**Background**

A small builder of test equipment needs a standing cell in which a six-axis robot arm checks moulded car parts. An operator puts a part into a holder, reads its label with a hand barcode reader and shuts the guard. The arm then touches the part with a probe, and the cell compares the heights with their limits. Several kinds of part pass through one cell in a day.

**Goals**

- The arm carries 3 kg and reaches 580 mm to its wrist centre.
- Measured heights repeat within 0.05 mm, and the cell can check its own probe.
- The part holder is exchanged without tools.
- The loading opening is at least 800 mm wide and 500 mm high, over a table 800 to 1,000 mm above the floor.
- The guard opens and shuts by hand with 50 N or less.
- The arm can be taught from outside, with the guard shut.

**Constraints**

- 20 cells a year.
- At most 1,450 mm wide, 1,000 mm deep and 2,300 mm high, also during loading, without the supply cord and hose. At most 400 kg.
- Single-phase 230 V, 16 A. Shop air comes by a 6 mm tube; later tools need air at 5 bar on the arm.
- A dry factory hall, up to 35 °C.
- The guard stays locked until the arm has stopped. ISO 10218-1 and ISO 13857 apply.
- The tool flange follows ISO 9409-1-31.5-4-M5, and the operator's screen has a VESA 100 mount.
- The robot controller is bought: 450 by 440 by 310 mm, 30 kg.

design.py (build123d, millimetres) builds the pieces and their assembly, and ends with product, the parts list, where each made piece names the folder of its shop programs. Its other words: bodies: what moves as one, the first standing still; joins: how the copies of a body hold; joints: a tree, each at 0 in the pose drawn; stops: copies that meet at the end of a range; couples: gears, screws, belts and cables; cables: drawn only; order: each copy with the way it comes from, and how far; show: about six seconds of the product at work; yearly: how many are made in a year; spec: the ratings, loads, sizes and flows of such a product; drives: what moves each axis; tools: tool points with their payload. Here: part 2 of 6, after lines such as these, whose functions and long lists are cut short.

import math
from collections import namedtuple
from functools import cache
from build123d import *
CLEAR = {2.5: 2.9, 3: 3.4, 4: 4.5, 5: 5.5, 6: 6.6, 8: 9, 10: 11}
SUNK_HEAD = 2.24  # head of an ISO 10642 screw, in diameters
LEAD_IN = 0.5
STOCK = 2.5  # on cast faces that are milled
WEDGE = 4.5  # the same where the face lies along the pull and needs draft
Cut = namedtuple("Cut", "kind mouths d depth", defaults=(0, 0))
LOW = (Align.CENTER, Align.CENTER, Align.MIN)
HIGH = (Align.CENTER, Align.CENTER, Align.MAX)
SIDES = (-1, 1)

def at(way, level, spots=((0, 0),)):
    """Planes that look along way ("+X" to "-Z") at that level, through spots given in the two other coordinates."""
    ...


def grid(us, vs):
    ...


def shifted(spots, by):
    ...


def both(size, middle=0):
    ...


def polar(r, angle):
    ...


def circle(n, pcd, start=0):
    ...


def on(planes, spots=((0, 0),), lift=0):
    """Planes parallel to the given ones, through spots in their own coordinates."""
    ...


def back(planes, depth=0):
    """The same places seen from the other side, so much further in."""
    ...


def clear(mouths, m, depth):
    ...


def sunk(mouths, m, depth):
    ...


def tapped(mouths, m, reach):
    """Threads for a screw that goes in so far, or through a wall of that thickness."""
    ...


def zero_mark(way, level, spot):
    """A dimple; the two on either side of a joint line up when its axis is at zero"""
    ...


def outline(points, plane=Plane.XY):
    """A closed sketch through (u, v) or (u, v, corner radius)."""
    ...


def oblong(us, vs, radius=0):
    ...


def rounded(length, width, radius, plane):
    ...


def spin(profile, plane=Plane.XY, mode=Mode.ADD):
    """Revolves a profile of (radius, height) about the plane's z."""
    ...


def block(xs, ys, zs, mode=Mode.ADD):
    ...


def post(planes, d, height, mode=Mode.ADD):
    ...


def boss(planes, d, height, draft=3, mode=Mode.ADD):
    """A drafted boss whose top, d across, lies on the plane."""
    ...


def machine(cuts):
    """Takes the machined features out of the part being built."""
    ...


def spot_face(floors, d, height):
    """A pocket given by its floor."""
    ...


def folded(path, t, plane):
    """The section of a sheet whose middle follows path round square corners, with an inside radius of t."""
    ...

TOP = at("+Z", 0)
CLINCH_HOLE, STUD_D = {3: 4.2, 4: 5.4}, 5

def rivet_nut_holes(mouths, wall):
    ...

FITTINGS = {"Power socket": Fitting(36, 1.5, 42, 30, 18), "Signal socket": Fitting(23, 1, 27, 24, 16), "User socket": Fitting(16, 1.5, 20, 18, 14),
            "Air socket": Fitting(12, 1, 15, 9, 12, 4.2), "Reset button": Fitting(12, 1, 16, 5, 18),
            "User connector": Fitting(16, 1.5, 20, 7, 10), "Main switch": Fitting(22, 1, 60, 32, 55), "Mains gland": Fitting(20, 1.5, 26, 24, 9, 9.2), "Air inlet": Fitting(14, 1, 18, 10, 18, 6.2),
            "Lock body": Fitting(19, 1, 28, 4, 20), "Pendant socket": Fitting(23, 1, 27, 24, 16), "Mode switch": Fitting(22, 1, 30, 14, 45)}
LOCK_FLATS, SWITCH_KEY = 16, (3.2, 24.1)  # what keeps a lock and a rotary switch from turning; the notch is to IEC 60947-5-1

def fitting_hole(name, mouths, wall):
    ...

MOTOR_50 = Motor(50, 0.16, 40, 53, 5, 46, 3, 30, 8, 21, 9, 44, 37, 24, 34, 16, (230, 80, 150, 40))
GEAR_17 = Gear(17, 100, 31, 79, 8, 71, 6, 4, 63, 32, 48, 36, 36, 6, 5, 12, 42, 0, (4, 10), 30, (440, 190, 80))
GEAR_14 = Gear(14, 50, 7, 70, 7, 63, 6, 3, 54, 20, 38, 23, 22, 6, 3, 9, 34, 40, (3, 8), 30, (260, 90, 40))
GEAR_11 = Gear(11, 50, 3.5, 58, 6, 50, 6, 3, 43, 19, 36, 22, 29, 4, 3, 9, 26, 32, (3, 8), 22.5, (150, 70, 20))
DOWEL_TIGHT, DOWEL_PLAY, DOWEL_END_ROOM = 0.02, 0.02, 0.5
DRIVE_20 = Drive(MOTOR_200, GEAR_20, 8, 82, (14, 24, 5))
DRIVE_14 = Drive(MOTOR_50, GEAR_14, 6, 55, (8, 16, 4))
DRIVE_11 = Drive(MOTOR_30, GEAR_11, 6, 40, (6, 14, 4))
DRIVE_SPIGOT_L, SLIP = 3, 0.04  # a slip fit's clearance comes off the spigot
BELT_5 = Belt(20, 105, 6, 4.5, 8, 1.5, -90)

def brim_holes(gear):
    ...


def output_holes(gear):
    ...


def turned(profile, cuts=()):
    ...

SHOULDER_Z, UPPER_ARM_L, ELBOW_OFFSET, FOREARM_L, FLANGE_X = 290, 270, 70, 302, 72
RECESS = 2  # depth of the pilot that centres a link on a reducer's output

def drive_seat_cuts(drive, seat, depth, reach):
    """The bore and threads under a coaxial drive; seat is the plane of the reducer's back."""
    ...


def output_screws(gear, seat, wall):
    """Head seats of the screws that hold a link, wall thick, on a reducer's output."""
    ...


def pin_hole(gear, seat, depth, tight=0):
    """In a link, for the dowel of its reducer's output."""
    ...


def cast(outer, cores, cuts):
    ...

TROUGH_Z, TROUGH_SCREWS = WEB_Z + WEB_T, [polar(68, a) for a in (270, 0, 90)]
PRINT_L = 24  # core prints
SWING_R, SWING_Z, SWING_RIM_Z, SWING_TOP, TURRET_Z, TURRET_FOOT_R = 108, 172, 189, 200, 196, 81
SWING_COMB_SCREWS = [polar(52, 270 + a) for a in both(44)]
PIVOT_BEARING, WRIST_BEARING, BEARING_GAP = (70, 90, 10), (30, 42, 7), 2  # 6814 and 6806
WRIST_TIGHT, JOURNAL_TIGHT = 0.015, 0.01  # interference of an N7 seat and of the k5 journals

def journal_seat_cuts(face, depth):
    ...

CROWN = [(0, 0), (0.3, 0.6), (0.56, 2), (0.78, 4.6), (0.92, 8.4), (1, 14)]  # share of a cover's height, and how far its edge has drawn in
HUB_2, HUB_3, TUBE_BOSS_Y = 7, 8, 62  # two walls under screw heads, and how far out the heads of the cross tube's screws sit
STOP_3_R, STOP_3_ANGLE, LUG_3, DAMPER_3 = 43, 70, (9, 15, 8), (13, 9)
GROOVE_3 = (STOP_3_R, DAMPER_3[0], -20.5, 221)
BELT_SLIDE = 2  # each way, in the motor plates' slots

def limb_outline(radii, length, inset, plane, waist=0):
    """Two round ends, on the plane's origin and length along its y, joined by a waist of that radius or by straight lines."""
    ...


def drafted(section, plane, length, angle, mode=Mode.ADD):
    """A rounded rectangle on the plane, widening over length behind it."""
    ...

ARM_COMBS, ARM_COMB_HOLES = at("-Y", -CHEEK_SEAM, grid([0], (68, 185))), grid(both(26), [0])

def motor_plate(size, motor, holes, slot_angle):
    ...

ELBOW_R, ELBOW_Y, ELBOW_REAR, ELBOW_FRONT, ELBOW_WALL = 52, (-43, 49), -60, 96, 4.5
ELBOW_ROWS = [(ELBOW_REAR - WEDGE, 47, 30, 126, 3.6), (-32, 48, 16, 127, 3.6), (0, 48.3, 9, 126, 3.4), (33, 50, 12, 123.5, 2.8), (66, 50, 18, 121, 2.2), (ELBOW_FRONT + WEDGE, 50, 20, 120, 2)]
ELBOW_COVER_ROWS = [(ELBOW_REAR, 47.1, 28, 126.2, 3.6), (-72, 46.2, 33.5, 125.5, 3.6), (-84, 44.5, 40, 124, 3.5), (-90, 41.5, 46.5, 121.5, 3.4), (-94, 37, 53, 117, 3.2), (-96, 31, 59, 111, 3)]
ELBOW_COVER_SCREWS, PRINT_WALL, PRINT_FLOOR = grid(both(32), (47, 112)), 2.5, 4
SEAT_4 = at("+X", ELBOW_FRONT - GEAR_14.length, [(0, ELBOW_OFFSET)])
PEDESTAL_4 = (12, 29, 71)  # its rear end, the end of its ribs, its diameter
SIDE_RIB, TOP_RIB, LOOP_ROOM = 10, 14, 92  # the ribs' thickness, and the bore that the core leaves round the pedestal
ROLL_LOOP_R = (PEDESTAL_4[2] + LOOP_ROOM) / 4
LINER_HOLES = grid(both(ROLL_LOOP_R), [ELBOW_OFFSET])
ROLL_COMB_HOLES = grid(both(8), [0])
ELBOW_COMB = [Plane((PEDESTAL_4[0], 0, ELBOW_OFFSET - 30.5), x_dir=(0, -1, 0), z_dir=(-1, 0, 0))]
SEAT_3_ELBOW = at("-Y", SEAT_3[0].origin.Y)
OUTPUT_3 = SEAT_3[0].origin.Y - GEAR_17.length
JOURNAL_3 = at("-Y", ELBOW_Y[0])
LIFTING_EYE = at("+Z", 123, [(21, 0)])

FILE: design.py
def full_section(x, half, z0, z1, fullness, inset=0):
    """An outline across x between an ellipse and a rectangle."""
    a, b, points = half - inset, (z1 - z0) / 2 - inset, []
    for k in range(24):
        u, v = polar(1, 15 * k - 90)
        reach = (abs(u) ** fullness + abs(v) ** fullness) ** (-1 / fullness)
        points.append((a * u * reach, (z0 + z1) / 2 + b * v * reach))
    with BuildSketch(Plane.YZ.offset(x)) as sketch:
        with BuildLine():
            Spline(points, periodic=True)
        make_face()
    return sketch.sketch


@cache
def elbow_housing_outer():
    near, far = ELBOW_Y[0] - STOCK, ELBOW_Y[1] + STOCK
    with BuildPart() as housing:
        loft([full_section(*row) for row in ELBOW_ROWS])
        spin([(0, near), (ELBOW_R, near), (ELBOW_R + 1.5, 0), (ELBOW_R, far), (GEAR_17.body / 2, far), (GEAR_17.body / 2 - 1, OUTPUT_3 + RECESS + 2), (0, OUTPUT_3 + RECESS + 2)], at("+Y", 0)[0])
        boss(back(at("+Y", OUTPUT_3 + RECESS + 2)), GEAR_17.body - 2, 20, mode=Mode.SUBTRACT)
    return housing.part


@cache
def elbow_housing_core():
    rear, ribs, d = PEDESTAL_4
    end, inner, bore = SEAT_4[0].origin.X - DRIVE_14.flange_t + STOCK, OUTPUT_3 - HUB_3 - 2, DRIVE_20.spigot / 2 - 2
    with BuildPart() as core:
        loft([full_section(*row, ELBOW_WALL) for row in ELBOW_ROWS])
        post(at("-Y", ELBOW_Y[0] + 10), 2 * ELBOW_R + 5, 20, Mode.SUBTRACT)  # rim under the journal
        post(at("+Y", inner), GEAR_17.body + 14, 35, Mode.SUBTRACT)  # wall round reducer 3
        spin([(0, ELBOW_Y[0] - PRINT_L), (bore - 1, ELBOW_Y[0] - PRINT_L), (bore, ELBOW_Y[0] - STOCK), (bore, ELBOW_Y[0] + 9), (ELBOW_R - 6, ELBOW_Y[0] + 11, 3), (ELBOW_R - 6, inner - 1, 5), (30, inner), (0, inner)], at("+Y", 0)[0])
        post(at("+X", ribs - 1, [(0, ELBOW_OFFSET)]), LOOP_ROOM, ELBOW_FRONT + WEDGE - ribs + 1)
        post(at("+X", rear, [(0, ELBOW_OFFSET)]), d, end - rear, Mode.SUBTRACT)
        block((rear + 1, ribs), both(55), both(SIDE_RIB / 2, ELBOW_OFFSET), Mode.SUBTRACT)
        block((rear + 1, ribs), both(TOP_RIB / 2), (ELBOW_OFFSET, ELBOW_OFFSET + 60), Mode.SUBTRACT)
        post(at("+X", rear - 1, [(0, ELBOW_OFFSET)]), DRIVE_14.spigot - 4, end - rear + 2)
        post(at("+X", ELBOW_REAR - WEDGE - 1, ELBOW_COVER_SCREWS), 15, 20, Mode.SUBTRACT)
    return core.part


ELBOW_CUTS = [Cut("face", at("+X", ELBOW_FRONT - 1)), Cut("face", at("-X", ELBOW_REAR)), spot_face(at("+Y", ELBOW_Y[1]), 2 * ELBOW_R + 4, 4), spot_face(JOURNAL_3, 2 * ELBOW_R + 1, 7),
              spot_face(on(SEAT_4, lift=-DRIVE_14.flange_t), PEDESTAL_4[2] + 4, 4), *drive_seat_cuts(DRIVE_14, SEAT_4, 56, 7),
              tapped(on(ELBOW_COMB, ROLL_COMB_HOLES), 3, 6), tapped(at("+X", PEDESTAL_4[1], LINER_HOLES), 3, 7), pin_hole(GEAR_17, SEAT_3_ELBOW, HUB_3 + 1, DOWEL_TIGHT), zero_mark("+X", ELBOW_R + 0.5, (ELBOW_Y[1] - 15, 0)), zero_mark("+Z", ELBOW_OFFSET + 50, (ELBOW_FRONT - 6, 0)),
              Cut("pocket", at("+Y", ELBOW_Y[1]), GEAR_17.body + 3, ELBOW_Y[1] - OUTPUT_3 - RECESS), Cut("seat", at("+Y", OUTPUT_3 + RECESS), GEAR_17.out, RECESS),
              spot_face(at("-Y", OUTPUT_3 - HUB_3), 50, 3), clear(back(output_screws(GEAR_17, SEAT_3_ELBOW, HUB_3), HUB_3), 5, HUB_3), *journal_seat_cuts(JOURNAL_3, 11),
              tapped(at("-X", ELBOW_REAR, ELBOW_COVER_SCREWS), 3, 6), spot_face(LIFTING_EYE, 16, 3), tapped(LIFTING_EYE, 8, 9), Cut("groove", at("+Y", ELBOW_Y[1]), GROOVE_3, DAMPER_3[1] + 0.5)]


def make_elbow_housing():
    return cast(elbow_housing_outer(), [elbow_housing_core()], ELBOW_CUTS)


def make_elbow_damper():
    with BuildPart() as damper:
        post(TOP, DAMPER_3[0] - 0.2, DAMPER_3[1])
    return damper.part


def printed_screw_holes(floors, depth):
    """Counterbored holes for M3 in a printed cover."""
    post(floors, 6.5, depth, Mode.SUBTRACT)
    post(floors, CLEAR[3], -PRINT_FLOOR, Mode.SUBTRACT)


def make_elbow_cover():
    floors = at("-X", ELBOW_REAR - PRINT_FLOOR, ELBOW_COVER_SCREWS)
    with BuildPart() as hollow:
        loft([full_section(x + 1 + (PRINT_WALL - 1) * k / 5, *row, PRINT_WALL + 0.3) for k, (x, *row) in enumerate(ELBOW_COVER_ROWS)])
        post(on(floors, lift=-PRINT_FLOOR - 2), 11, 50, Mode.SUBTRACT)
    with BuildPart() as cover:
        loft([full_section(*row) for row in ELBOW_COVER_ROWS])
        add(hollow.part, mode=Mode.SUBTRACT)
        printed_screw_holes(floors, 50)
    return cover.part


# ---------------------------------------------------------------- Roll flange, forearm and its covers
COLLAR_R, COLLAR_X, COLLAR_SPIGOT, COLLAR_SPIGOT_L = 50, 101, 84, 25
HUB_4, ROLL_SLOT = 8, (34, 11, 150, 60)  # the harness's slot lets the motors' plugs through
FOREARM_COMB = [Plane((-23, 0, HUB_4), x_dir=(0, -1, 0), z_dir=(0, 0, 1))]
SCOOP_R, SCOOP_X, SCOOP_ANGLES, COLLAR_SCREW_X = 47, (104, 146), (60, 120, 240, 300), 118
ROLL_AXIS = at("+X", ELBOW_FRONT)
SEAT_4_ROLL = at("+Z", -GEAR_14.length)
ROLL_RIM, ROLL_END = COLLAR_X - ELBOW_FRONT, COLLAR_X - ELBOW_FRONT + COLLAR_SPIGOT_L
ROLL_PROFILE = [(5, 0), ((GEAR_14.out + SLIP) / 2, 0), ((GEAR_14.out + SLIP) / 2, LEAD_IN - RECESS), (GEAR_14.out / 2 + LEAD_IN, -RECESS), (44, -RECESS), (44, 0), (COLLAR_R, 0), (COLLAR_R, ROLL_RIM),
                ((COLLAR_SPIGOT - SLIP) / 2, ROLL_RIM), ((COLLAR_SPIGOT - SLIP) / 2, ROLL_END - 1), (COLLAR_SPIGOT / 2 - 1, ROLL_END), (33.5, ROLL_END), (33, ROLL_END - LEAD_IN), (33, HUB_4), (5, HUB_4)]
ROLL_CUTS = [clear(output_screws(GEAR_14, SEAT_4_ROLL, HUB_4), 3, HUB_4), pin_hole(GEAR_14, SEAT_4_ROLL, HUB_4 + 1), Cut("groove", at("+Z", ROLL_END), ROLL_SLOT, ROLL_END + RECESS + 0.3),
             tapped(on(FOREARM_COMB, ROLL_COMB_HOLES), 3, HUB_4 + RECESS), zero_mark("+Y", COLLAR_R, (0, ROLL_RIM / 2)),
             tapped([Plane((*polar(COLLAR_SPIGOT / 2, a), COLLAR_SCREW_X - ELBOW_FRONT), z_dir=(*polar(1, a), 0)) for a in SCOOP_ANGLES], 5, 9)]
COLLAR_SCREWS = [Plane((COLLAR_SCREW_X, *polar(SCOOP_R, a)), x_dir=(1, 0, 0), z_dir=(0, *polar(1, a))) for a in SCOOP_ANGLES]


def make_roll_flange():
    return turned(ROLL_PROFILE, ROLL_CUTS)


FOREARM_R, FOREARM_SEAM, FOREARM_CROWN, FOREARM_WALL = (48, 43.5), 48, 65, 4.5
FOREARM_DRAFT = 1.7  # how far the outline draws in from the middle to the seam
FORK_HALF, THROAT_R, FORK_FLOOR = 34.5, 72, 42
MOTOR_5_X = FOREARM_L - BELT_5.centres
MOTOR_5, MOTOR_PLATE_5, PLATE_5_HOLES = at("+Y", 40, [(MOTOR_5_X, 0)]), (44, 68, 6, 3), grid(both(11), both(28))
SEAT_5 = at("-Y", 40 + GEAR_14.brim_t, [(FOREARM_L, 0)])
BRIM_5 = back(SEAT_5, -GEAR_14.brim_t)
WRIST_BEARING_Y = 37
FOREARM_COVER_SCREWS = [(158, 0), *grid([250], both(36))]
USER_PAD, USER_PAD_Z, AIR_OUTLET, AIR_OUTLET_TAIL = (202, 22), 50, at("+Z", 43.5, [(180, -8)]), 6


def forearm_outline(y, inset):
    return limb_outline(FOREARM_R, BELT_5.centres, inset, Plane((MOTOR_5_X, y, 0), x_dir=(0, 0, 1), z_dir=(0, 1, 0)))


@cache
def forearm_outer():
    side = FOREARM_SEAM + STOCK
    with BuildPart() as pockets:
        for s in SIDES:
            loft([forearm_outline(s * FORK_FLOOR, FOREARM_DRAFT + FOREARM_WALL + 0.4), forearm_outline(s * (side + 1), FOREARM_DRAFT + FOREARM_WALL)])
            boss(at("+Y" if s > 0 else "-Y", s * (side + 2), FOREARM_COVER_SCREWS), 9, 12, mode=Mode.SUBTRACT)
    with BuildPart() as forearm:
        spin([(0, COLLAR_X - WEDGE), (COLLAR_R, COLLAR_X - WEDGE), (COLLAR_R, 142, 60), (COLLAR_R - 7, 190), (0, 190)], at("+X", 0)[0])
        for seat in COLLAR_SCREWS:
            start, end = (x - COLLAR_SCREW_X for x in SCOOP_X)
            extrude(outline([(start - 2, 4), (start + 3, 0), (end - 3, 0), (end + 2, 4)], Plane(seat.origin, x_dir=seat.x_dir, z_dir=-seat.y_dir)), amount=20, both=True, mode=Mode.SUBTRACT)
        loft([forearm_outline(-side, FOREARM_DRAFT), forearm_outline(0, 0), forearm_outline(side, FOREARM_DRAFT)], ruled=True)
        drafted((34, 25, 6), at("+Y", USER_PAD[1] + 13, [(USER_PAD[0], USER_PAD_Z - 10)])[0], USER_PAD[1] + 13, 2)
        add(pockets.part, mode=Mode.SUBTRACT)
    return forearm.part


@cache
def forearm_cores():
    wrist = at("+Y", 0, [(FOREARM_L, 0)])
    with BuildPart() as room:
        extrude(forearm_outline(0, FOREARM_DRAFT + FOREARM_WALL), amount=FORK_HALF, both=True)
        post(on(wrist, lift=-FORK_HALF), 2 * (THROAT_R + 6), 2 * FORK_HALF, Mode.SUBTRACT)
        spin([(0, COLLAR_X - PRINT_L - 10), (COLLAR_SPIGOT / 2 - 2, COLLAR_X - PRINT_L - 10), (COLLAR_SPIGOT / 2 - 2, 138), (32, 175), (0, 175)], at("+X", 0)[0])
    with BuildPart() as fork:
        spin([(0, -FORK_HALF), (THROAT_R, -FORK_HALF, 3), (THROAT_R + 1.2, 0), (THROAT_R, FORK_HALF, 3), (0, FORK_HALF)], wrist[0])
    return [room.part, fork.part]


FOREARM_CUTS = [Cut("face", at("-X", COLLAR_X)), Cut("seat", at("-X", COLLAR_X), COLLAR_SPIGOT, COLLAR_SPIGOT_L + 1), *sunk(COLLAR_SCREWS, 5, 8),
                *(spot_face(at(way, s * FOREARM_SEAM, [(249, 0)]), (210, 104, 12), 4) for way, s in (("+Y", 1), ("-Y", -1))),
                spot_face(BRIM_5, GEAR_14.brim + 1.5, 8), Cut("seat", BRIM_5, GEAR_14.body, 7), tapped(on(BRIM_5, brim_holes(GEAR_14)), 3, 5.5),
                spot_face(MOTOR_5, (MOTOR_PLATE_5[0] + 2 * BELT_SLIDE + 1, MOTOR_PLATE_5[1] + 1, 6), 8), Cut("pocket", MOTOR_5, (45, 42, 6), 7), tapped(on(MOTOR_5, PLATE_5_HOLES), 3, 5.5),
                spot_face(at("-Y", -FORK_HALF + 1, [(MOTOR_5_X - 3, 0)]), (56, 60, 12), 14), spot_face(at("-Y", -FORK_HALF + 1, [(FOREARM_L, 0)]), WRIST_BEARING[1] - 4, 10),
                Cut("seat", at("-Y", -WRIST_BEARING_Y - WRIST_BEARING[2], [(FOREARM_L, 0)]), WRIST_BEARING[1] - WRIST_TIGHT, WRIST_BEARING[2]),
                tapped(at("+Y", FOREARM_SEAM, FOREARM_COVER_SCREWS), 3, 6), tapped(at("-Y", -FOREARM_SEAM, FOREARM_COVER_SCREWS), 3, 6),
                Cut("face", at("+Z", USER_PAD_Z)), tapped(at("+Z", USER_PAD_Z, [USER_PAD]), 16, 12), spot_face(AIR_OUTLET, 13, 7), tapped(AIR_OUTLET, 8, 7),
                zero_mark("+Z", FOREARM_R[1] - FOREARM_DRAFT + 0.4, (FOREARM_L, FORK_HALF + 4))]


def make_forearm():
    return cast(forearm_outer(), forearm_cores(), FOREARM_CUTS)


def forearm_dome(wall):
    low, high = FOREARM_SEAM - bool(wall), FOREARM_CROWN - wall
    loft([forearm_outline(low + share * (high - low), FOREARM_DRAFT + inset + wall) for share, inset in CROWN])


def make_forearm_cover():
    floors = at("+Y", FOREARM_SEAM + PRINT_FLOOR, FOREARM_COVER_SCREWS)
    with BuildPart() as hollow:
        forearm_dome(PRINT_WALL)
        post(on(floors, lift=-PRINT_FLOOR - 2), 10.5, 25, Mode.SUBTRACT)
    with BuildPart() as cover:
        forearm_dome(0)
        add(hollow.part, mode=Mode.SUBTRACT)
        printed_screw_holes(floors, 20)
    return cover.part


PROBE_LEAD, LEAD_CLAMP_X, LEAD_CLAMP_Y = 2.5, (FOREARM_L - 30, FOREARM_L - 12), FOREARM_CROWN + 4


def make_belt_cover():
    """The forearm's cover on the belt's side, with a clamp that the probe's lead snaps into."""
    start, end = LEAD_CLAMP_X
    with BuildPart() as cover:
        add(make_forearm_cover())
        extrude(outline([(FOREARM_CROWN - 1, -5), (LEAD_CLAMP_Y + 2, -4, 1), (LEAD_CLAMP_Y + 2, 4, 1), (FOREARM_CROWN - 1, 5)], Plane.YZ.offset(start)), amount=end - start)
        snap_groove(Plane((start, LEAD_CLAMP_Y, 0), x_dir=(0, 1, 0), z_dir=(1, 0, 0)), PROBE_LEAD, end - start)
    return cover.part


def make_wrist_motor_plate():
    return motor_plate(MOTOR_PLATE_5, MOTOR_50, PLATE_5_HOLES, 0)


def make_air_outlet():
    with BuildPart() as fitting:
        spin([(2.1, -AIR_OUTLET_TAIL), (4, -AIR_OUTLET_TAIL), (4, 0), (5.5, 0), (5.5, 5), (4.5, 5), (4.5, 8), (2.1, 8)])
    return fitting.part


# ---------------------------------------------------------------- Wrist body, its cover and the tool flange
WRIST_HALF, WRIST_HIGH, WRIST_REAR, WRIST_TAIL, NOSE_R = 32, 34, -38, 66, 33
WRIST_ROOM = (-23, 16.5, 22)  # its two sides and its half height
WRIST_SECTION = [(0, -WRIST_HIGH), (WRIST_HALF, 1 - WRIST_HIGH, 5), (WRIST_HALF, WRIST_HIGH - 1, 5), (0, WRIST_HIGH), (-WRIST_HALF, WRIST_HIGH - 1, 5), (-WRIST_HALF, 1 - WRIST_HIGH, 5)]
TOOL_FLANGE_T = 12
SEAT_6 = at("+X", FLANGE_X - TOOL_FLANGE_T - GEAR_11.length)
NOSE_X = SEAT_6[0].origin.X - DRIVE_11.flange_t
SEAT_5_WRIST = at("-Y", SEAT_5[0].origin.Y)
OUTPUT_5, HUB_5 = SEAT_5[0].origin.Y - GEAR_14.length, 5.5
WRIST_JOURNAL = at("-Y", 1 - WRIST_HALF)
WRIST_COVER_SCREWS = grid([0], both(28))


@cache
def wrist_body_outer():
    with BuildPart() as wrist:
        extrude(outline(WRIST_SECTION, Plane.YZ.offset(WRIST_REAR - WEDGE)), amount=NOSE_X - WRIST_REAR + WEDGE)
        shoulder = [(NOSE_X - 6, 0), (NOSE_X - 12, WRIST_HALF + 1), (NOSE_X + 1, WRIST_HALF + 1), (NOSE_X + 1, -WRIST_HALF - 1), (NOSE_X - 12, -WRIST_HALF - 1)]
        extrude(outline(shoulder), amount=WRIST_HIGH + 1, both=True, mode=Mode.SUBTRACT)
        spin([(0, 8), (NOSE_R - 3, 8), (NOSE_R, NOSE_X - 10), (NOSE_R, NOSE_X + WEDGE), (0, NOSE_X + WEDGE)], at("+X", 0)[0])
    return wrist.part


@cache
def wrist_body_core():
    near, far, high = WRIST_ROOM
    with BuildPart() as core:
        section = [(near, 0.8 - high, 5), (0, -high), (far, 0.6 - high, 5), (far, high - 0.6, 5), (0, high), (near, high - 0.8, 5)]
        extrude(outline(section, Plane.YZ.offset(WRIST_REAR - PRINT_L)), amount=NOSE_X - 14 - WRIST_REAR + PRINT_L)
        post(at("+X", 0), DRIVE_11.spigot - 8, NOSE_X + PRINT_L)
    return core.part


WRIST_CUTS = [Cut("face", at("+X", NOSE_X)), Cut("face", at("-X", WRIST_REAR)), *drive_seat_cuts(DRIVE_11, SEAT_6, 16, 7),
              spot_face(at("+Y", OUTPUT_5 + RECESS), GEAR_14.body + 2, 8), Cut("seat", at("+Y", OUTPUT_5 + RECESS), GEAR_14.out, RECESS), clear(back(output_screws(GEAR_14, SEAT_5_WRIST, HUB_5), HUB_5), 3, HUB_5 + 2),
              spot_face(WRIST_JOURNAL, 36, 3), Cut("seat", WRIST_JOURNAL, WRIST_BEARING[0], 9), spot_face(at("-Y", OUTPUT_5 - HUB_5), 29, 4), tapped(at("-X", WRIST_REAR, WRIST_COVER_SCREWS), 3, 6),
              pin_hole(GEAR_14, SEAT_5_WRIST, HUB_5 + 1, DOWEL_TIGHT), zero_mark("+Z", WRIST_HIGH - 0.8, (0, WRIST_HALF - 8))]


def make_wrist_body():
    return cast(wrist_body_outer(), [wrist_body_core()], WRIST_CUTS)


def make_wrist_cover():
    floors = at("-X", WRIST_REAR - PRINT_FLOOR, WRIST_COVER_SCREWS)
    with BuildPart() as hollow:
        block((WRIST_REAR, -WRIST_TAIL), both(WRIST_HALF - PRINT_WALL), both(WRIST_HIGH - PRINT_WALL - 1.5))
        post(at("+Y", -WRIST_HALF), 2 * (WRIST_TAIL - PRINT_WALL), 2 * WRIST_HALF, Mode.INTERSECT)
        fillet(hollow.edges().filter_by(Axis.X), 2.5)
        post(on(floors, lift=-PRINT_FLOOR), 10.5, 30, Mode.SUBTRACT)
    with BuildPart() as cover:
        extrude(outline(WRIST_SECTION, Plane.YZ.offset(WRIST_REAR)), amount=-WRIST_TAIL)
        spin([(0, -WRIST_HALF - 0.5), (WRIST_TAIL, -WRIST_HALF - 0.5, 4), (WRIST_TAIL, WRIST_HALF + 0.5, 4), (0, WRIST_HALF + 0.5)], at("+Y", 0)[0], Mode.INTERSECT)
        add(hollow.part, mode=Mode.SUBTRACT)
        printed_screw_holes(floors, 30)
    return cover.part


PRESS = 0.06  # interference of a made press fit
WRIST_JOURNAL_COLLAR = WRIST_BEARING_Y - WRIST_HALF + 1
WRIST_JOURNAL_END, WRIST_JOURNAL_R = WRIST_JOURNAL_COLLAR + WRIST_BEARING[2], (WRIST_BEARING[0] + JOURNAL_TIGHT) / 2
WRIST_JOURNAL_PROFILE = [(13, -7), (14.5, -7), ((WRIST_BEARING[0] + PRESS) / 2, -6), ((WRIST_BEARING[0] + PRESS) / 2, 0), (16.5, 0), (16.5, WRIST_JOURNAL_COLLAR), (WRIST_JOURNAL_R, WRIST_JOURNAL_COLLAR),
                         (WRIST_JOURNAL_R, WRIST_JOURNAL_END), (14.5, WRIST_JOURNAL_END + LEAD_IN), (13, WRIST_JOURNAL_END + LEAD_IN), (12, WRIST_JOURNAL_END - LEAD_IN), (12, -6)]


def make_wrist_journal():
    return turned(WRIST_JOURNAL_PROFILE)


NOSE_SCREWS = at("+Z", GEAR_11.brim_t + 6, brim_holes(GEAR_11))
NOSE_PROFILE = [(GEAR_11.brim / 2 + 0.2, 0.3 - DRIVE_11.flange_t), (NOSE_R, 0.3 - DRIVE_11.flange_t), (NOSE_R, 9, 8), (NOSE_R - 4, GEAR_11.body_l - 1), (GEAR_11.body / 2 + 0.2, GEAR_11.body_l - 1),
                (GEAR_11.body / 2 + 0.2, GEAR_11.brim_t), (GEAR_11.brim / 2 + 0.2, GEAR_11.brim_t)]
NOSE_CUTS = [clear(NOSE_SCREWS, 3, 6), spot_face(NOSE_SCREWS, 5.8, 6), zero_mark("+X", NOSE_R, (0, 4))]


def make_nose_ring():
    return turned(NOSE_PROFILE, NOSE_CUTS)


# ISO 9409-1-31.5-4-M5; the mounting face is z = 0
TOOL_HOLES, TOOL_PIN, TOOL_RECESS, TOOL_FLANGE_D = circle(4, 31.5, 45), [polar(15.75, 0)], 20, 40
FLANGE_SCREWS = at("+Z", -6, output_holes(GEAR_11)[1:])
TOOL_FLANGE_PROFILE = [((GEAR_11.out + SLIP) / 2, -TOOL_FLANGE_T - RECESS), (TOOL_FLANGE_D / 2, -TOOL_FLANGE_T - RECESS), (TOOL_FLANGE_D / 2, -LEAD_IN), (TOOL_FLANGE_D / 2 - LEAD_IN, 0), (TOOL_RECESS / 2 + LEAD_IN, 0),
                       (TOOL_RECESS / 2, -LEAD_IN), (TOOL_RECESS / 2, -6), (5, -6), (5, -TOOL_FLANGE_T), ((GEAR_11.out + SLIP) / 2, -TOOL_FLANGE_T)]
TOOL_FLANGE_CUTS = [clear(FLANGE_SCREWS, 3, 6), spot_face(FLANGE_SCREWS, 6, 6), tapped(at("+Z", 0, TOOL_HOLES), 5, 6), Cut("ream", at("+Z", 0, TOOL_PIN), 5, 6),
                    pin_hole(GEAR_11, at("+Z", -TOOL_FLANGE_T - GEAR_11.length), 4), zero_mark("+X", TOOL_FLANGE_D / 2, (0, 2 - TOOL_FLANGE_T))]


def make_tool_flange():
    return turned(TOOL_FLANGE_PROFILE, TOOL_FLANGE_CUTS)


# ---------------------------------------------------------------- The probe on the flange
ADAPTER_D, ADAPTER_L, PROBE_D, PROBE_L, PROBE_THREAD, PROBE_STUD, TIP_L = 48, 20, 38, 56, 12, 20, 10
TOOL_L = ADAPTER_L + PROBE_L + TIP_L
ADAPTER_SCREWS = at("+Z", 10, TOOL_HOLES)
ADAPTER_PROFILE = [(0, -4), (TOOL_RECESS / 2 - LEAD_IN, -4), ((TOOL_RECESS - SLIP) / 2, LEAD_IN - 4), ((TOOL_RECESS - SLIP) / 2, 0), (ADAPTER_D / 2 - 1, 0), (ADAPTER_D / 2, 1), (ADAPTER_D / 2, ADAPTER_L - 1), (ADAPTER_D / 2 - 1, ADAPTER_L), (0, ADAPTER_L)]
ADAPTER_CUTS = [clear(ADAPTER_SCREWS, 5, 10), spot_face(ADAPTER_SCREWS, 9.5, ADAPTER_L - 10), tapped(at("+Z", ADAPTER_L), PROBE_THREAD, ADAPTER_L + 4), Cut("ream", at("-Z", 0, TOOL_PIN), 5, 6)]
PROBE_RELIEF = (4.5, 4)  # radius and width of the thread's relief
PROBE_PROFILE = [(0, -PROBE_STUD), (PROBE_THREAD / 2 - 1.2, -PROBE_STUD), (PROBE_THREAD / 2, 1.2 - PROBE_STUD), (PROBE_THREAD / 2, -PROBE_RELIEF[1]), (PROBE_RELIEF[0], -PROBE_RELIEF[1]), (PROBE_RELIEF[0], 0),
                 (PROBE_D / 2 - LEAD_IN, 0), (PROBE_D / 2, LEAD_IN), (PROBE_D / 2, PROBE_L - 6), (PROBE_D / 2 - 6, PROBE_L), (0, PROBE_L)]
PROBE_WINDOW, SWITCH_STUD, TIP_TRAVEL = 34, 12, 3
# The switch's lead leaves by a gland in the cross hole. From there to a clamp on the belt cover, beside axis 5, it is a coiled cord: 24 turns of 15 mean diameter,
# which pull out from 60 to 450. Wound round the tool by 400 degrees, at any bend of the wrist, it spans 330 at most
GLAND_SEAT, GLAND_THREAD_L, GLAND_HIGH = at("+X", PROBE_D / 2 - 1.5, [(0, PROBE_WINDOW)]), 5, 14
COIL_TURNS, COIL_D, COIL_ENDS = 24, 15, ((102, 58, 0), (24, 77, 0))  # on the wrist
PROBE_CUTS = [spot_face(GLAND_SEAT, 13, 1.5), tapped(GLAND_SEAT, 8, GLAND_THREAD_L), Cut("hole", at("-X", -PROBE_D / 2, [(0, PROBE_WINDOW)]), 6, PROBE_D - 8),
              tapped(at("+Z", PROBE_L), 8, SWITCH_STUD), Cut("hole", at("+Z", PROBE_L), 6.5, PROBE_L - PROBE_WINDOW + 4)]


def make_tool_adapter():
    return turned(ADAPTER_PROFILE, ADAPTER_CUTS)


def make_probe_body():
    return turned(PROBE_PROFILE, PROBE_CUTS)


def make_probe_gland():
    with BuildPart() as gland:
        with BuildSketch():
            RegularPolygon(5.5, 6, major_radius=False)
        extrude(amount=4)
        spin([(0, -GLAND_THREAD_L), (4, -GLAND_THREAD_L), (4, 0), (5, 0), (5, 8, 1), (3, 8), (2.2, GLAND_HIGH), (0, GLAND_HIGH)])
        post(at("+Z", GLAND_HIGH), PROBE_LEAD, -GLAND_HIGH - GLAND_THREAD_L, Mode.SUBTRACT)
    return gland.part


def make_probe_switch():
    with BuildPart() as switch:
        spin([(0, -SWITCH_STUD), (4, -SWITCH_STUD), (4, 0), (6.5, 0), (6.5, 3), (2.55, 3), (2.55, 0), (3.05, 0), (3.05, -2 - TIP_TRAVEL), (0, -2 - TIP_TRAVEL)])
    return switch.part

def make_probe_tip():
    with BuildPart() as tip:
        spin([(0, -2), (3, -2), (3, 0), (2.5, 0), (2.5, TIP_L, 2), (0, TIP_L)])
    return tip.part


# ---------------------------------------------------------------- The harness's trough and combs
# Its lines by their diameter: the leads of motors 2 to 6, the user lead and the air tube. Each snaps into a comb's groove, which is narrower at its mouth.
LINES = {2: 6, 3: 6, 4: 5, 5: 5, 6: 5, "user": 4, "air": 4}
GROOVE_SQUEEZE, GROOVE_MOUTH = 0.3, 0.75
# Axis 1: tied in a band of two layers, the lines roll between the trough's walls. Each has a radius and a layer, and rises at an angle of its own.
LOOP_LANES = {2: (58.5, 0), 3: (58.5, 1), 4: (65.5, 0), 5: (65.5, 1), 6: (72, 0), "user": (77.5, 0), "air": (77.5, 1)}
TROUGH_R, TROUGH_WALL, TROUGH_FLOOR, TROUGH_HIGH, TROUGH_FROM, TROUGH_SWEEP, CLAMP_SWEEP = (53, 82.5), 2, 3, (50, 72), 212, 305, 9
SWING_COMB_R, SWING_COMB_Z, SWING_COMB_HALF = (52, 55.3, 60), (140, 150), (29, 38, 49)  # inside, grooves and outside; the grooves' ends; half angles of comb, wall and ears
RISE_ANGLES = {line: 270 + 7.5 * (3 - k) for k, line in enumerate(LINES)}
ARM_LANES = {line: 6.8 * (2.5 - k) for k, line in enumerate((3, 4, 5, 6, "user", "air"))}
ROLL_LANES = {line: 6.2 * (k - 1.5) for k, line in enumerate(("user", 5, 6, "air"))}
# Axis 4: the lines roll side by side in one layer, each fold inside the next, in a greased liner that stands clear of the cast walls by their tolerance.
# Its channel is 6.9 wide, for leads of 5. Each line has a fold of its own radius, three diameters or more.
ROLL_FOLDS, ROLL_FOLD_X, ROLL_FOLD_ANGLE = {"user": 12.8, 5: 17.5, 6: 22.7, "air": 27.4}, 61.5, 62
CAST_PLAY, LINER_WALL, LINER_FLOOR, LINER_ENDS, LINER_WINDOW = 0.8, 1, 3, (79, 92.5), (228, 66)  # where its two walls end; start and sweep of the lines' way in
ARM_COMB, ROLL_COMB, COMB_EAR = (60, 10, 9, 6), (26, 8, 17, 11), 4  # length, thickness, height, and height of the grooves over the screws


def sector(profile, start, sweep, mode=Mode.ADD):
    """Revolves a profile of (radius, height) about z, from one angle on."""
    revolve(outline(profile, Plane((0, 0, 0), x_dir=(*polar(1, start), 0), z_dir=(*polar(1, start - 90), 0))), Axis.Z, sweep, mode=mode)


def snap_groove(mouth, d, length):
    """Along the plane's z, and open toward its x."""
    with BuildSketch(mouth) as groove:
        Circle((d - GROOVE_SQUEEZE) / 2)
        Rectangle(d, GROOVE_MOUTH * d, align=(Align.MIN, Align.CENTER))
    extrude(groove.sketch, amount=length, mode=Mode.SUBTRACT)


def make_cable_trough():
    (inner, outer), (low, high), t, floor = TROUGH_R, TROUGH_HIGH, TROUGH_WALL, TROUGH_FLOOR
    with BuildPart() as trough:
        sector([(inner + 1.5, 0), (outer - 1.5, 0), (outer, 1.5), (outer, high), (outer - t, high), (outer - t, floor), (inner + t, floor), (inner + t, low), (inner, low), (inner, 1.5)], TROUGH_FROM, TROUGH_SWEEP)
        sector(oblong((inner + 1, outer - 1), (floor, floor + 14)), TROUGH_FROM, CLAMP_SWEEP)  # the fixed end's comb
        for line, (r, layer) in LOOP_LANES.items():
            if not layer:
                sector(oblong(both((LINES[line] - GROOVE_SQUEEZE) / 2, r), (floor, floor + 15)), TROUGH_FROM, CLAMP_SWEEP, Mode.SUBTRACT)
        machine(sunk(at("+Z", floor, TROUGH_SCREWS), 4, floor))
    return trough.part


def make_roll_liner():
    # it stands on the pedestal's ribs with z = 0
    inner, outer, t, floor = PEDESTAL_4[2] / 2 + CAST_PLAY, LOOP_ROOM / 2 - CAST_PLAY, LINER_WALL, LINER_FLOOR
    short, long = (x - PEDESTAL_4[1] for x in LINER_ENDS)
    with BuildPart() as liner:
        spin([(inner + LEAD_IN, 0), (outer - LEAD_IN, 0), (outer, LEAD_IN), (outer, long), (outer - t, long, 0.6), (outer - t, floor), (inner + t, floor), (inner + t, short, 0.6), (inner, short), (inner, LEAD_IN)])
        sector(oblong((inner - 1, outer + 1), (-1, floor + 1)), *LINER_WINDOW, Mode.SUBTRACT)
        seats = at("+Z", floor, grid(both(ROLL_LOOP_R), [0]))
        post(seats, CLEAR[3], -floor, Mode.SUBTRACT)
        with Locations(*seats):
            Cone(0, SUNK_HEAD * 3 / 2, SUNK_HEAD * 3 / 2, align=HIGH, mode=Mode.SUBTRACT)
    return liner.part


def make_swing_comb():
    (inner, grooves, outer), (low, high), (teeth, wall, ears) = SWING_COMB_R, SWING_COMB_Z, SWING_COMB_HALF
    with BuildPart() as comb:
        sector(oblong((outer - 2, outer), (low, SWING_Z)), 270 - wall, 2 * wall)
        sector(oblong((inner, outer), (low, high)), 270 - teeth, 2 * teeth)
        for start in (270 - ears, 270 + wall - 4):
            sector(oblong((inner - 5, outer), (SWING_Z - COMB_EAR, SWING_Z)), start, ears - wall + 4)
        for line, angle in RISE_ANGLES.items():
            snap_groove(Plane((*polar(grooves, angle), low), x_dir=(*polar(-1, angle), 0), z_dir=(0, 0, 1)), LINES[line], high - low)
        post(at("+Z", SWING_Z, SWING_COMB_SCREWS), CLEAR[3], -COMB_EAR, Mode.SUBTRACT)
    return comb.part


def make_arm_comb():
    # it stands on z = 0, and the lines run along y
    length, thick, high, grooves = ARM_COMB
    with BuildPart() as comb:
        extrude(rounded(length, thick, 2, Plane.XY), amount=COMB_EAR)
        block(both(length / 2 - 8.5), both(thick / 2), (0, high))
        for line, x in ARM_LANES.items():
            snap_groove(Plane((x, -thick / 2, grooves), x_dir=(0, 0, 1), z_dir=(0, 1, 0)), LINES[line], thick)
        post(at("+Z", 0, ARM_COMB_HOLES), CLEAR[4], COMB_EAR, Mode.SUBTRACT)
    return comb.part


def make_roll_comb():
    # it lies on z = 0, and the lines run along z
    length, thick, high, grooves = ROLL_COMB
    with BuildPart() as comb:
        extrude(outline(oblong(both(length / 2), (3.5 - high, 3.5), 1)), amount=thick)
        for line, x in ROLL_LANES.items():
            snap_groove(Plane((x, -grooves, 0), x_dir=(0, -1, 0), z_dir=(0, 0, 1)), LINES[line], thick)
        post(at("+Z", 0, ROLL_COMB_HOLES), CLEAR[3], thick, Mode.SUBTRACT)
    return comb.part


# ================================================================ The cell
# x is 0 on the middle line, y is 0 on the cabinet's front.

WIDTH, DEPTH, HEIGHT = 1200, 800, 1920
HALF = WIDTH / 2

# ---------------------------------------------------------------- Welded frame
SQUARE, SQUARE_WALL, SQUARE_R = 50, 3, 5
FOOT_PLATE, FOOT_PLATE_T, PAD_L, PAD_T = 115, 6, 100, 12
RAIL_LOW, FRAME_TOP = 80, 850
OPENING = (RAIL_LOW + SQUARE, FRAME_TOP - SQUARE)
OPENING_H, OPENING_Z = OPENING[1] - OPENING[0], sum(OPENING) / 2
LEG_X, LEG_YS = HALF - SQUARE / 2, (SQUARE / 2, DEPTH - SQUARE / 2)
LEG_L, LONG_RAIL_L, SHORT_RAIL_L = FRAME_TOP - FOOT_PLATE_T, WIDTH - 2 * SQUARE, DEPTH - 2 * SQUARE
LONG_RAIL_HOLES, SHORT_RAIL_HOLES = (*both(100), *both(475)), both(330)
BEARER_X, CROSS_X, SIDE_PAD_Y = 250, 150, 505
HINGE_Z, HINGE_L, HINGE_HALF, HINGE_T, HINGE_HOLE_X, HINGE_HOLE_Z, HINGE_GAP = 189, 52, 21.5, 5, 13.5, 15, 1.5
HINGE_SPOTS = [z + dz for z in both(HINGE_Z) for dz in both(HINGE_HOLE_Z)]
HINGE_ON_TUBE = SQUARE / 2 + HINGE_GAP - HINGE_HOLE_X
LEG_CUTS = [Cut("hole", at("+Y", SQUARE / 2, [(0, -LEG_L / 2 + 30)]), 5, SQUARE_WALL + 1)]  # vent
EARTH_Z = 280  # earth points, over the middle of the opening
HINGE_LEG_CUTS = LEG_CUTS + rivet_nut_holes(at("-X", -SQUARE / 2, [(-HINGE_ON_TUBE, OPENING_Z - FOOT_PLATE_T - LEG_L / 2 + z) for z in HINGE_SPOTS]), SQUARE_WALL)
CENTRE_POST_CUTS = rivet_nut_holes(at("-Y", -SQUARE / 2, grid([-HINGE_ON_TUBE], HINGE_SPOTS)) + at("+Y", SQUARE / 2, [(0, EARTH_Z)]), SQUARE_WALL)
LONG_RAIL_CUTS = rivet_nut_holes(at("+Z", SQUARE / 2, grid(LONG_RAIL_HOLES, [0])), SQUARE_WALL)
SHORT_RAIL_CUTS = rivet_nut_holes(at("+Z", SQUARE / 2, grid([0], SHORT_RAIL_HOLES)), SQUARE_WALL)


def square_tube(axis, length, cuts):
    with BuildPart() as tube:
        with BuildSketch(at("+" + axis, 0)[0]):
            RectangleRounded(SQUARE, SQUARE, SQUARE_R)
            RectangleRounded(SQUARE - 2 * SQUARE_WALL, SQUARE - 2 * SQUARE_WALL, SQUARE_R - SQUARE_WALL, mode=Mode.SUBTRACT)
        extrude(amount=length / 2, both=True)
        machine(cuts)
    return tube.part


def make_leg():
    return square_tube("Z", LEG_L, LEG_CUTS)


def make_hinge_leg():
    return square_tube("Z", LEG_L, HINGE_LEG_CUTS)


def make_centre_post():
    return square_tube("Z", OPENING_H, CENTRE_POST_CUTS)


def make_long_rail():
    return square_tube("X", LONG_RAIL_L, LONG_RAIL_CUTS)


def make_short_rail():
    return square_tube("Y", SHORT_RAIL_L, SHORT_RAIL_CUTS)


def plate(points, t, cuts=(), plane=Plane.XY):
    with BuildPart() as flat:
        extrude(outline(points, plane), amount=t)
        machine(cuts)
    return flat.part


def corner_shape(length, width):
    return [(0, 0, SQUARE_R), (length, 0, 3), (length, width, 3), (width, width, 6), (width, length, 3), (0, length, 3)]


CORNER_HOLES = [(SQUARE / 2, PAD_L - SQUARE / 2), (PAD_L - SQUARE / 2, SQUARE / 2)]
FOOT_PLATE_CUTS = [Cut("hole", at("+Z", FOOT_PLATE_T, [(32, 90), (90, 32)]), 13, FOOT_PLATE_T)]  # for floor anchors
CORNER_PAD_CUTS = [tapped(at("+Z", PAD_T, CORNER_HOLES), 8, PAD_T)]
TABLE_PAD_CUTS = [tapped(at("+Z", PAD_T), 8, PAD_T)]
POST_PAD_T, POST_PAD_Z = 10, (170, 760)
POST_PAD_CUTS = [tapped(at("+Z", POST_PAD_T), 8, POST_PAD_T)]
DOOR_STOP = (22, 40, 3)


def make_foot_plate():
    return plate(corner_shape(FOOT_PLATE, 64), FOOT_PLATE_T, FOOT_PLATE_CUTS)


def make_corner_pad():
    return plate(corner_shape(PAD_L, SQUARE), PAD_T, CORNER_PAD_CUTS)


def make_table_pad():
    return plate(oblong(both(PAD_L / 2), both(SQUARE / 2), 3), PAD_T, TABLE_PAD_CUTS)


def make_post_pad():
    return plate(oblong(both(15), both(25), 3), POST_PAD_T, POST_PAD_CUTS)


def make_door_stop():
    length, high, t = DOOR_STOP
    return plate([(0, -high / 2), (length, -high / 2, 4), (length, high / 2, 4), (0, high / 2)], t)


# ---------------------------------------------------------------- Doors and panels; the outer face is y = 0
SHEET_T, DOOR_GAP, DOOR_FLANGE, PANEL_FLANGE, PANEL_GAP = 1.5, 3, 18, 36, 2
FRONT_OPENING = HALF - SQUARE - SQUARE / 2
LOCK_FROM_EDGE, CAM_L, CAM_T, CAM_SQUARE = 48, 45, 3, 7
CAM_PLAY = 0.8
CAM_Z = -DOOR_FLANGE - DOOR_STOP[2] - CAM_PLAY
# A panel is screwed down on the lower rail; its top flange slides on shoulder screws, and so takes up the error of the welded opening
PANEL_H, PANEL_Z, PANEL_HOLE = OPENING_H - DOOR_GAP, OPENING_Z - DOOR_GAP / 2, 7.5
FRONT_DOOR_W, SIDE_DOOR_W = FRONT_OPENING - 2 * DOOR_GAP, SHORT_RAIL_L - 2 * DOOR_GAP
FRONT_PANEL_W, SIDE_PANEL_W, REAR_PANEL_W = (w - 2 * PANEL_GAP for w in (FRONT_OPENING, SHORT_RAIL_L, LONG_RAIL_L))
FRONT_PANEL_X = SQUARE / 2 + FRONT_OPENING / 2
FAN, FAN_AT, OUTLET_AT = 125, (-120, -170), (330, 190)  # cut-outs of the filter fan and the outlet
ISOLATOR_AT, RESET_AT, MAINS_AT, AIR_AT = (200, 230), (-270, 280), (-500, -270), (-40, -270)
# The teach pendant stands in a holder outside the right panel, with its socket and the mode key beside it, so the arm is taught with the cabinet shut
PENDANT, PENDANT_AT, PENDANT_SOCKET_AT, MODE_AT = (250, 180, 45), (-30, 100), (200, 0), (-270, 200)
POCKET, POCKET_BACK, POCKET_RIM, POCKET_HOLES = (262, 54), 100, 38, grid(both(90), [75])
SIDE_FITTINGS = [("Main switch", ISOLATOR_AT), ("Reset button", RESET_AT), ("Mode switch", MODE_AT), ("Pendant socket", PENDANT_SOCKET_AT)]


def earth_seat(width):
    """On the inside of a tray's right flange"""
    return at("-X", width / 2 - SHEET_T, [(11, EARTH_Z)])


def tray(width, height, flange, cuts):
    t = SHEET_T
    with BuildPart() as panel:
        for span, across, plane in ((width, height, Plane.XY), (height, width, Plane((0, 0, 0), x_dir=(0, 0, 1), z_dir=(-1, 0, 0)))):
            edge = (span - t) / 2
            extrude(folded([(-edge, flange), (-edge, t / 2), (edge, t / 2), (edge, flange)], t, plane), amount=across / 2 - 2 * t - 1, both=True)
        machine([*cuts, Cut("hole", earth_seat(width), STUD_D, t)])
    return panel.part


def door_cuts(width):
    return [clear(at("-Y", 0, grid([width / 2 + HINGE_GAP - HINGE_HOLE_X], HINGE_SPOTS)), 5, SHEET_T), fitting_hole("Lock body", at("-Y", 0, [(LOCK_FROM_EDGE - width / 2, 0)]), SHEET_T)]


def panel_screws(xs):
    return [p for way, s in (("+Z", -1), ("-Z", 1)) for p in at(way, s * (PANEL_H / 2 - SHEET_T), grid(xs, [SQUARE / 2]))]


FRONT_PANEL_SCREWS = panel_screws([x - FRONT_PANEL_X for x in LONG_RAIL_HOLES if x > 0])
SIDE_PANEL_SCREWS, REAR_PANEL_SCREWS = panel_screws(SHORT_RAIL_HOLES), panel_screws(LONG_RAIL_HOLES)


def panel_holes(seats):
    return [Cut("hole", [seat], 6.6 if seat.z_dir.Z > 0 else PANEL_HOLE, SHEET_T) for seat in seats]


def make_front_door():
    return tray(FRONT_DOOR_W, OPENING_H - 2 * DOOR_GAP, DOOR_FLANGE, door_cuts(FRONT_DOOR_W))


def make_side_door():
    return tray(SIDE_DOOR_W, OPENING_H - 2 * DOOR_GAP, DOOR_FLANGE, door_cuts(SIDE_DOOR_W))


def make_front_panel():
    return tray(FRONT_PANEL_W, PANEL_H, PANEL_FLANGE, panel_holes(FRONT_PANEL_SCREWS))


def make_side_panel():
    return tray(SIDE_PANEL_W, PANEL_H, PANEL_FLANGE,
                [*panel_holes(SIDE_PANEL_SCREWS), Cut("pocket", at("-Y", 0, [FAN_AT]), (FAN, FAN, 2), SHEET_T),
                 *(fitting_hole(name, at("-Y", 0, [spot]), SHEET_T) for name, spot in SIDE_FITTINGS), clear(at("-Y", 0, shifted(POCKET_HOLES, PENDANT_AT)), 5, SHEET_T)])


def make_pendant_holder():
    # its back lies on y = 0, and its floor on z = 0
    (width, deep), t = POCKET, SHEET_T
    end = (width - t) / 2
    with BuildPart() as holder:
        extrude(folded([(t / 2 - deep, POCKET_RIM), (t / 2 - deep, t / 2), (-t / 2, t / 2), (-t / 2, POCKET_BACK)], t, Plane.YZ), amount=width / 2 - 2 * t - 1, both=True)
        extrude(folded([(-end, POCKET_RIM), (-end, t / 2), (end, t / 2), (end, POCKET_RIM)], t, Plane.XZ.offset(deep / 2)), amount=deep / 2 - 2 * t - 1, both=True)
        machine([clear(at("-Y", -t, POCKET_HOLES), 5, t)])
    return holder.part


def make_rear_panel():
    return tray(REAR_PANEL_W, PANEL_H, PANEL_FLANGE, [*panel_holes(REAR_PANEL_SCREWS), Cut("pocket", at("-Y", 0, [OUTLET_AT]), (FAN, FAN, 2), SHEET_T),
                                                      fitting_hole("Mains gland", at("-Y", 0, [MAINS_AT]), SHEET_T), fitting_hole("Air inlet", at("-Y", 0, [AIR_AT]), SHEET_T)])


def hinge_leaf(side, knuckles):
    """The pin runs along z, HINGE_T in front of the mounting face."""
    pin, r = [(0, -HINGE_T)], HINGE_T - 0.2
    with BuildPart() as leaf:
        block((side * HINGE_T, side * HINGE_HALF), (-HINGE_T, 0), both(HINGE_L / 2))
        fillet(leaf.edges().filter_by(Axis.Y).group_by(Axis.X)[-(side > 0)], 4)
        for z0, z1 in knuckles:
            post(at("+Z", z0, pin), 2 * r, z1 - z0)
            block((0, side * HINGE_T), (-HINGE_T, -0.5), (z0, z1))
        post(at("+Z", -HINGE_L / 2, pin), 4 if side > 0 else 4.1, HINGE_L, Mode.ADD if side > 0 else Mode.SUBTRACT)
        machine(sunk(at("-Y", -HINGE_T, grid([side * HINGE_HOLE_X], both(HINGE_HOLE_Z))), 5, HINGE_T))
    return leaf.part


def make_hinge_frame_leaf():
    return hinge_leaf(1, [(-HINGE_L / 2, -12), (12, HINGE_L / 2)])


def make_hinge_door_leaf():
    return hinge_leaf(-1, [(-11.95, 11.95)])


def make_lock_body():
    m, _, head, high, tail, _ = FITTINGS["Lock body"]
    with BuildPart() as body:
        spin([(5.05, -tail), (m / 2, -tail), (m / 2, 0), (head / 2, 0), (head / 2 - 2, high), (7, high), (7, -4), (5.05, -4)])
        for side in SIDES:
            block((side * LOCK_FLATS / 2, side * m), both(m), (0, -tail), Mode.SUBTRACT)
    return body.part


def make_lock_barrel():
    tail = FITTINGS["Lock body"].tail + 0.05
    with BuildPart() as barrel:
        spin([(0, CAM_Z), (7, CAM_Z), (7, -tail), (5, -tail), (5, -3.95), (6.9, -3.95), (6.9, -2), (0, -2)])
        block(both(4), both(4), (-2, 3))  # square for the key
        block(both(CAM_SQUARE / 2), both(CAM_SQUARE / 2), (CAM_Z, CAM_Z - CAM_T + 0.3))
        post(at("+Z", CAM_Z - CAM_T), 5, 12, Mode.SUBTRACT)
    return barrel.part


def make_lock_cam():
    with BuildPart() as cam:
        extrude(outline(oblong((-CAM_L, 10), both(9), 5), Plane.XY.offset(CAM_Z)), amount=-CAM_T)
        block(both(CAM_SQUARE / 2 + 0.05), both(CAM_SQUARE / 2 + 0.05), (CAM_Z, CAM_Z - CAM_T), Mode.SUBTRACT)
    return cam.part


def make_filter(depth):
    """The louvred filter of a cut-out; with depth, it has its fan behind."""
    with BuildPart() as unit:
        extrude(rounded(FAN + 24, FAN + 24, 6, Plane.XY), amount=6)
        extrude(rounded(FAN, FAN, 2, Plane.XY), amount=-depth)
        post(at("+Z", 2), FAN - 8, -depth - 2, Mode.SUBTRACT)
        for k in range(-4, 5):
            block(both(FAN / 2 - 5), both(4, 13 * k), (2, 6), Mode.SUBTRACT)
        if depth > 30:
            post(at("+Z", -depth), 44, 25)
            block(both(FAN / 2 - 1), both(3), (-depth, 4 - depth))
    return unit.part


# ---------------------------------------------------------------- Inside the cabinet
FLOOR_T = 3
FLOOR_Z = OPENING[0] + FLOOR_T
# The electric plate faces the front door, and the controller the side door.
CONTROLLER, CONTROLLER_AT, COMPUTER, COMPUTER_AT = (450, 440, 310), (-240, 470), (200, 180, 70), (330, 260)
CONTROLLER_HOLES, COMPUTER_HOLES = grid(both(CONTROLLER[0] / 2 + 10), both(180)), grid(both(COMPUTER[0] / 2 + 10), [0])
BACKPLATE, BACKPLATE_AT, BACKPLATE_T, BACKPLATE_FOOT = (420, 660), (-290, 205), 2, 50
# The electric plate has folded sides, stands on the floor, and is screwed at its top to a bar that is welded under the four top rails. That bar also carries the cable trunk.
BACKPLATE_SIDE, BACKPLATE_SIDE_Z, BACKPLATE_TOP_XS, BACKPLATE_PLAY = 25, (30, 615), both(150, BACKPLATE_AT[0]), 7
CARRIER_T, CARRIER_H, CARRIER_EAR, CARRIER_Y = 6, 40, (15, 30), BACKPLATE_AT[1] + BACKPLATE_T
CARRIER_Z = OPENING[1] - CARRIER_H / 2
# Screw-on holders with a tie, by the bundle that they take
SMALL_BUNDLE, LARGE_BUNDLE, TIE_T, TIE_BASE = 15, 34, 1, 3
PLATE_TIE_XS, CARRIER_TIE_XS = (-470, -372, -286, -98), (90, 220, 370, 460)
CARRIER_CUTS = [tapped(at("-Y", CARRIER_Y, grid((*BACKPLATE_TOP_XS, *PLATE_TIE_XS, *CARRIER_TIE_XS), [CARRIER_Z])), 5, CARRIER_T)]
BACKPLATE_HOLES = grid((*both(190), *both(90)), [-28])
DIN_Z, DIN_L, DIN_HOLES, VALVE_AT, EARTH_AT = 330, 380, both(175), (0, 150), (175, 150)
DIN_DEVICES = {"Mains terminal": (158, (20, 60, 46)), "Terminal row": (114, (64, 56, 46)), "Circuit breaker": (62, (36, 84, 74)), "Power supply": (17, (44, 124, 116)),
               "Safety relay": (-25, (23, 100, 116)), "Door relay": (-51, (23, 100, 116)), "Logic controller": (-116, (100, 100, 76))}  # place and size
PENDANT_PORT, BRAKE_COVER = (-170, 275), (-50, 275)  # on the controller's front
VALVE, VALVE_HOLES, VALVE_PORT_DEEP = (44, 27, 18), grid(both(17.5), [9]), 8
VALVE_OUTLET, VALVE_GLAND = at("+Y", VALVE[1] / 2, [(0, VALVE[2] / 2)]), at("+X", VALVE[0] / 2 + 46, [(VALVE[1] / 2 + 14, VALVE[2] / 2)])
VALVE_SUPPLY, VALVE_EXHAUST = (at("-Y", -VALVE[1] / 2, [(x, VALVE[2] / 2)]) for x in both(8))
G_EIGHTH, PORT_THREAD_L, PORT_FITTING_H = (9.728, 0.907), 6, {6: 19, 4: 16.7, 0: 17}  # G1/8 to ISO 228; heights by the tube
REGULATOR_AT, REGULATOR_L, REGULATOR_HOLES = (140, PANEL_Z + AIR_AT[1] - FLOOR_Z), 46, grid([0], both(15))
TAG_L, TAG_T = 16, 1
FLOOR_SCREWS = grid(both(BEARER_X), [DEPTH / 2 + y for y in SHORT_RAIL_HOLES])
FLOOR_NUTS = shifted([(v, u) for u, v in CONTROLLER_HOLES], CONTROLLER_AT) + shifted(COMPUTER_HOLES, COMPUTER_AT) + shifted(BACKPLATE_HOLES, BACKPLATE_AT)
FLOOR_CUTS = [Cut("hole", at("+Z", FLOOR_T, FLOOR_SCREWS), 6.6, FLOOR_T), *rivet_nut_holes(at("+Z", FLOOR_T, FLOOR_NUTS), FLOOR_T)]
BACKPLATE_NUTS = {4: grid(DIN_HOLES, [DIN_Z]), 3: shifted(VALVE_HOLES, VALVE_AT) + shifted(REGULATOR_HOLES, REGULATOR_AT)}
BACKPLATE_CUTS = [clear(at("+Z", BACKPLATE_T, BACKPLATE_HOLES), 5, BACKPLATE_T), Cut("hole", at("-Y", 0, [EARTH_AT]), STUD_D, BACKPLATE_T),
                  Cut("hole", at("-Y", 0, grid([x - BACKPLATE_AT[0] for x in (*BACKPLATE_TOP_XS, *PLATE_TIE_XS)], [CARRIER_Z - FLOOR_Z])), BACKPLATE_PLAY, BACKPLATE_T),
                  *(Cut("hole", at("-Y", 0, spots), CLINCH_HOLE[m], BACKPLATE_T) for m, spots in BACKPLATE_NUTS.items())]


def make_cabinet_floor():
    return plate(oblong(both(LONG_RAIL_L / 2 - 2), both(SHORT_RAIL_L / 2 - 2, DEPTH / 2), 5), FLOOR_T, FLOOR_CUTS)


def make_backplate():
    t, (low, high) = BACKPLATE_T, BACKPLATE_SIDE_Z
    edge = (BACKPLATE[0] - t) / 2
    with BuildPart() as sheet:
        extrude(folded([(-BACKPLATE_FOOT, t / 2), (t / 2, t / 2), (t / 2, BACKPLATE[1])], t, Plane.YZ), amount=BACKPLATE[0] / 2 - 2 * t - 1, both=True)
        extrude(folded([(-edge, BACKPLATE_SIDE), (-edge, t / 2), (edge, t / 2), (edge, BACKPLATE_SIDE)], t, Plane.XY.offset(low)), amount=high - low)
        machine(BACKPLATE_CUTS)
    return sheet.part


def make_plate_carrier():
    end, top, (wide, high) = LONG_RAIL_L / 2, OPENING[1], CARRIER_EAR
    half = [(end, top - CARRIER_H, 3), (end, top + high), (end - wide, top + high, 3), (end - wide, top, 4)]
    with BuildPart() as bar:
        extrude(outline(half + [(-p[0], *p[1:]) for p in half[::-1]], Plane.XZ.offset(-CARRIER_Y - CARRIER_T)), amount=CARRIER_T)
        machine(CARRIER_CUTS)
    return bar.part


def tie_centre(bundle):
    """How far a holder's bundle lies beside its screw, and over its seat."""
    return bundle / 2 + 7, bundle / 2 + TIE_BASE - 0.5


def make_cable_holder(bundle):
    # it sits on z = 0, and the bundle runs along x
    beside, over = tie_centre(bundle)
    with BuildPart() as holder:
        extrude(outline(oblong(both(6), (-6, beside + 6), 2)), amount=TIE_BASE)
        post(at("+X", -2.5, [(beside, over)]), bundle + 2 * TIE_T, 5)
        post(at("+X", -6, [(beside, over)]), bundle, 12, Mode.SUBTRACT)
        post(TOP, CLEAR[5], TIE_BASE, Mode.SUBTRACT)
    return holder.part


def floor_unit(size, holes):
    """A case that stands on two flanges."""
    x, y, z = size
    with BuildPart() as case:
        Box(x, y, z, align=LOW)
        fillet(case.edges().filter_by(Axis.Y).group_by(Axis.Z)[-1], 4)
        Box(x + 40, y - 20, 2, align=LOW)
        post(at("+Z", 0, holes), CLEAR[5], 2, Mode.SUBTRACT)
        for k in range(int(z / 20)):
            block(both(x / 2 - 20), both(2, -y / 2), (12 + 10 * k, 16 + 10 * k), Mode.SUBTRACT)  # vents
        post(at("+Y", y / 2, grid([x * k / 6 for k in range(-2, 3)], [0.75 * z])), z / 12 + 8, 12)  # sockets
    return case.part


def make_controller():
    front = -CONTROLLER[1] / 2
    with BuildPart() as controller:
        add(floor_unit(CONTROLLER, CONTROLLER_HOLES))
        post(at("-Y", front, [PENDANT_PORT]), 26, 14)
        block(both(18, BRAKE_COVER[0]), (front, front - 20), both(22, BRAKE_COVER[1]))  # flap over the brake release
    return controller.part
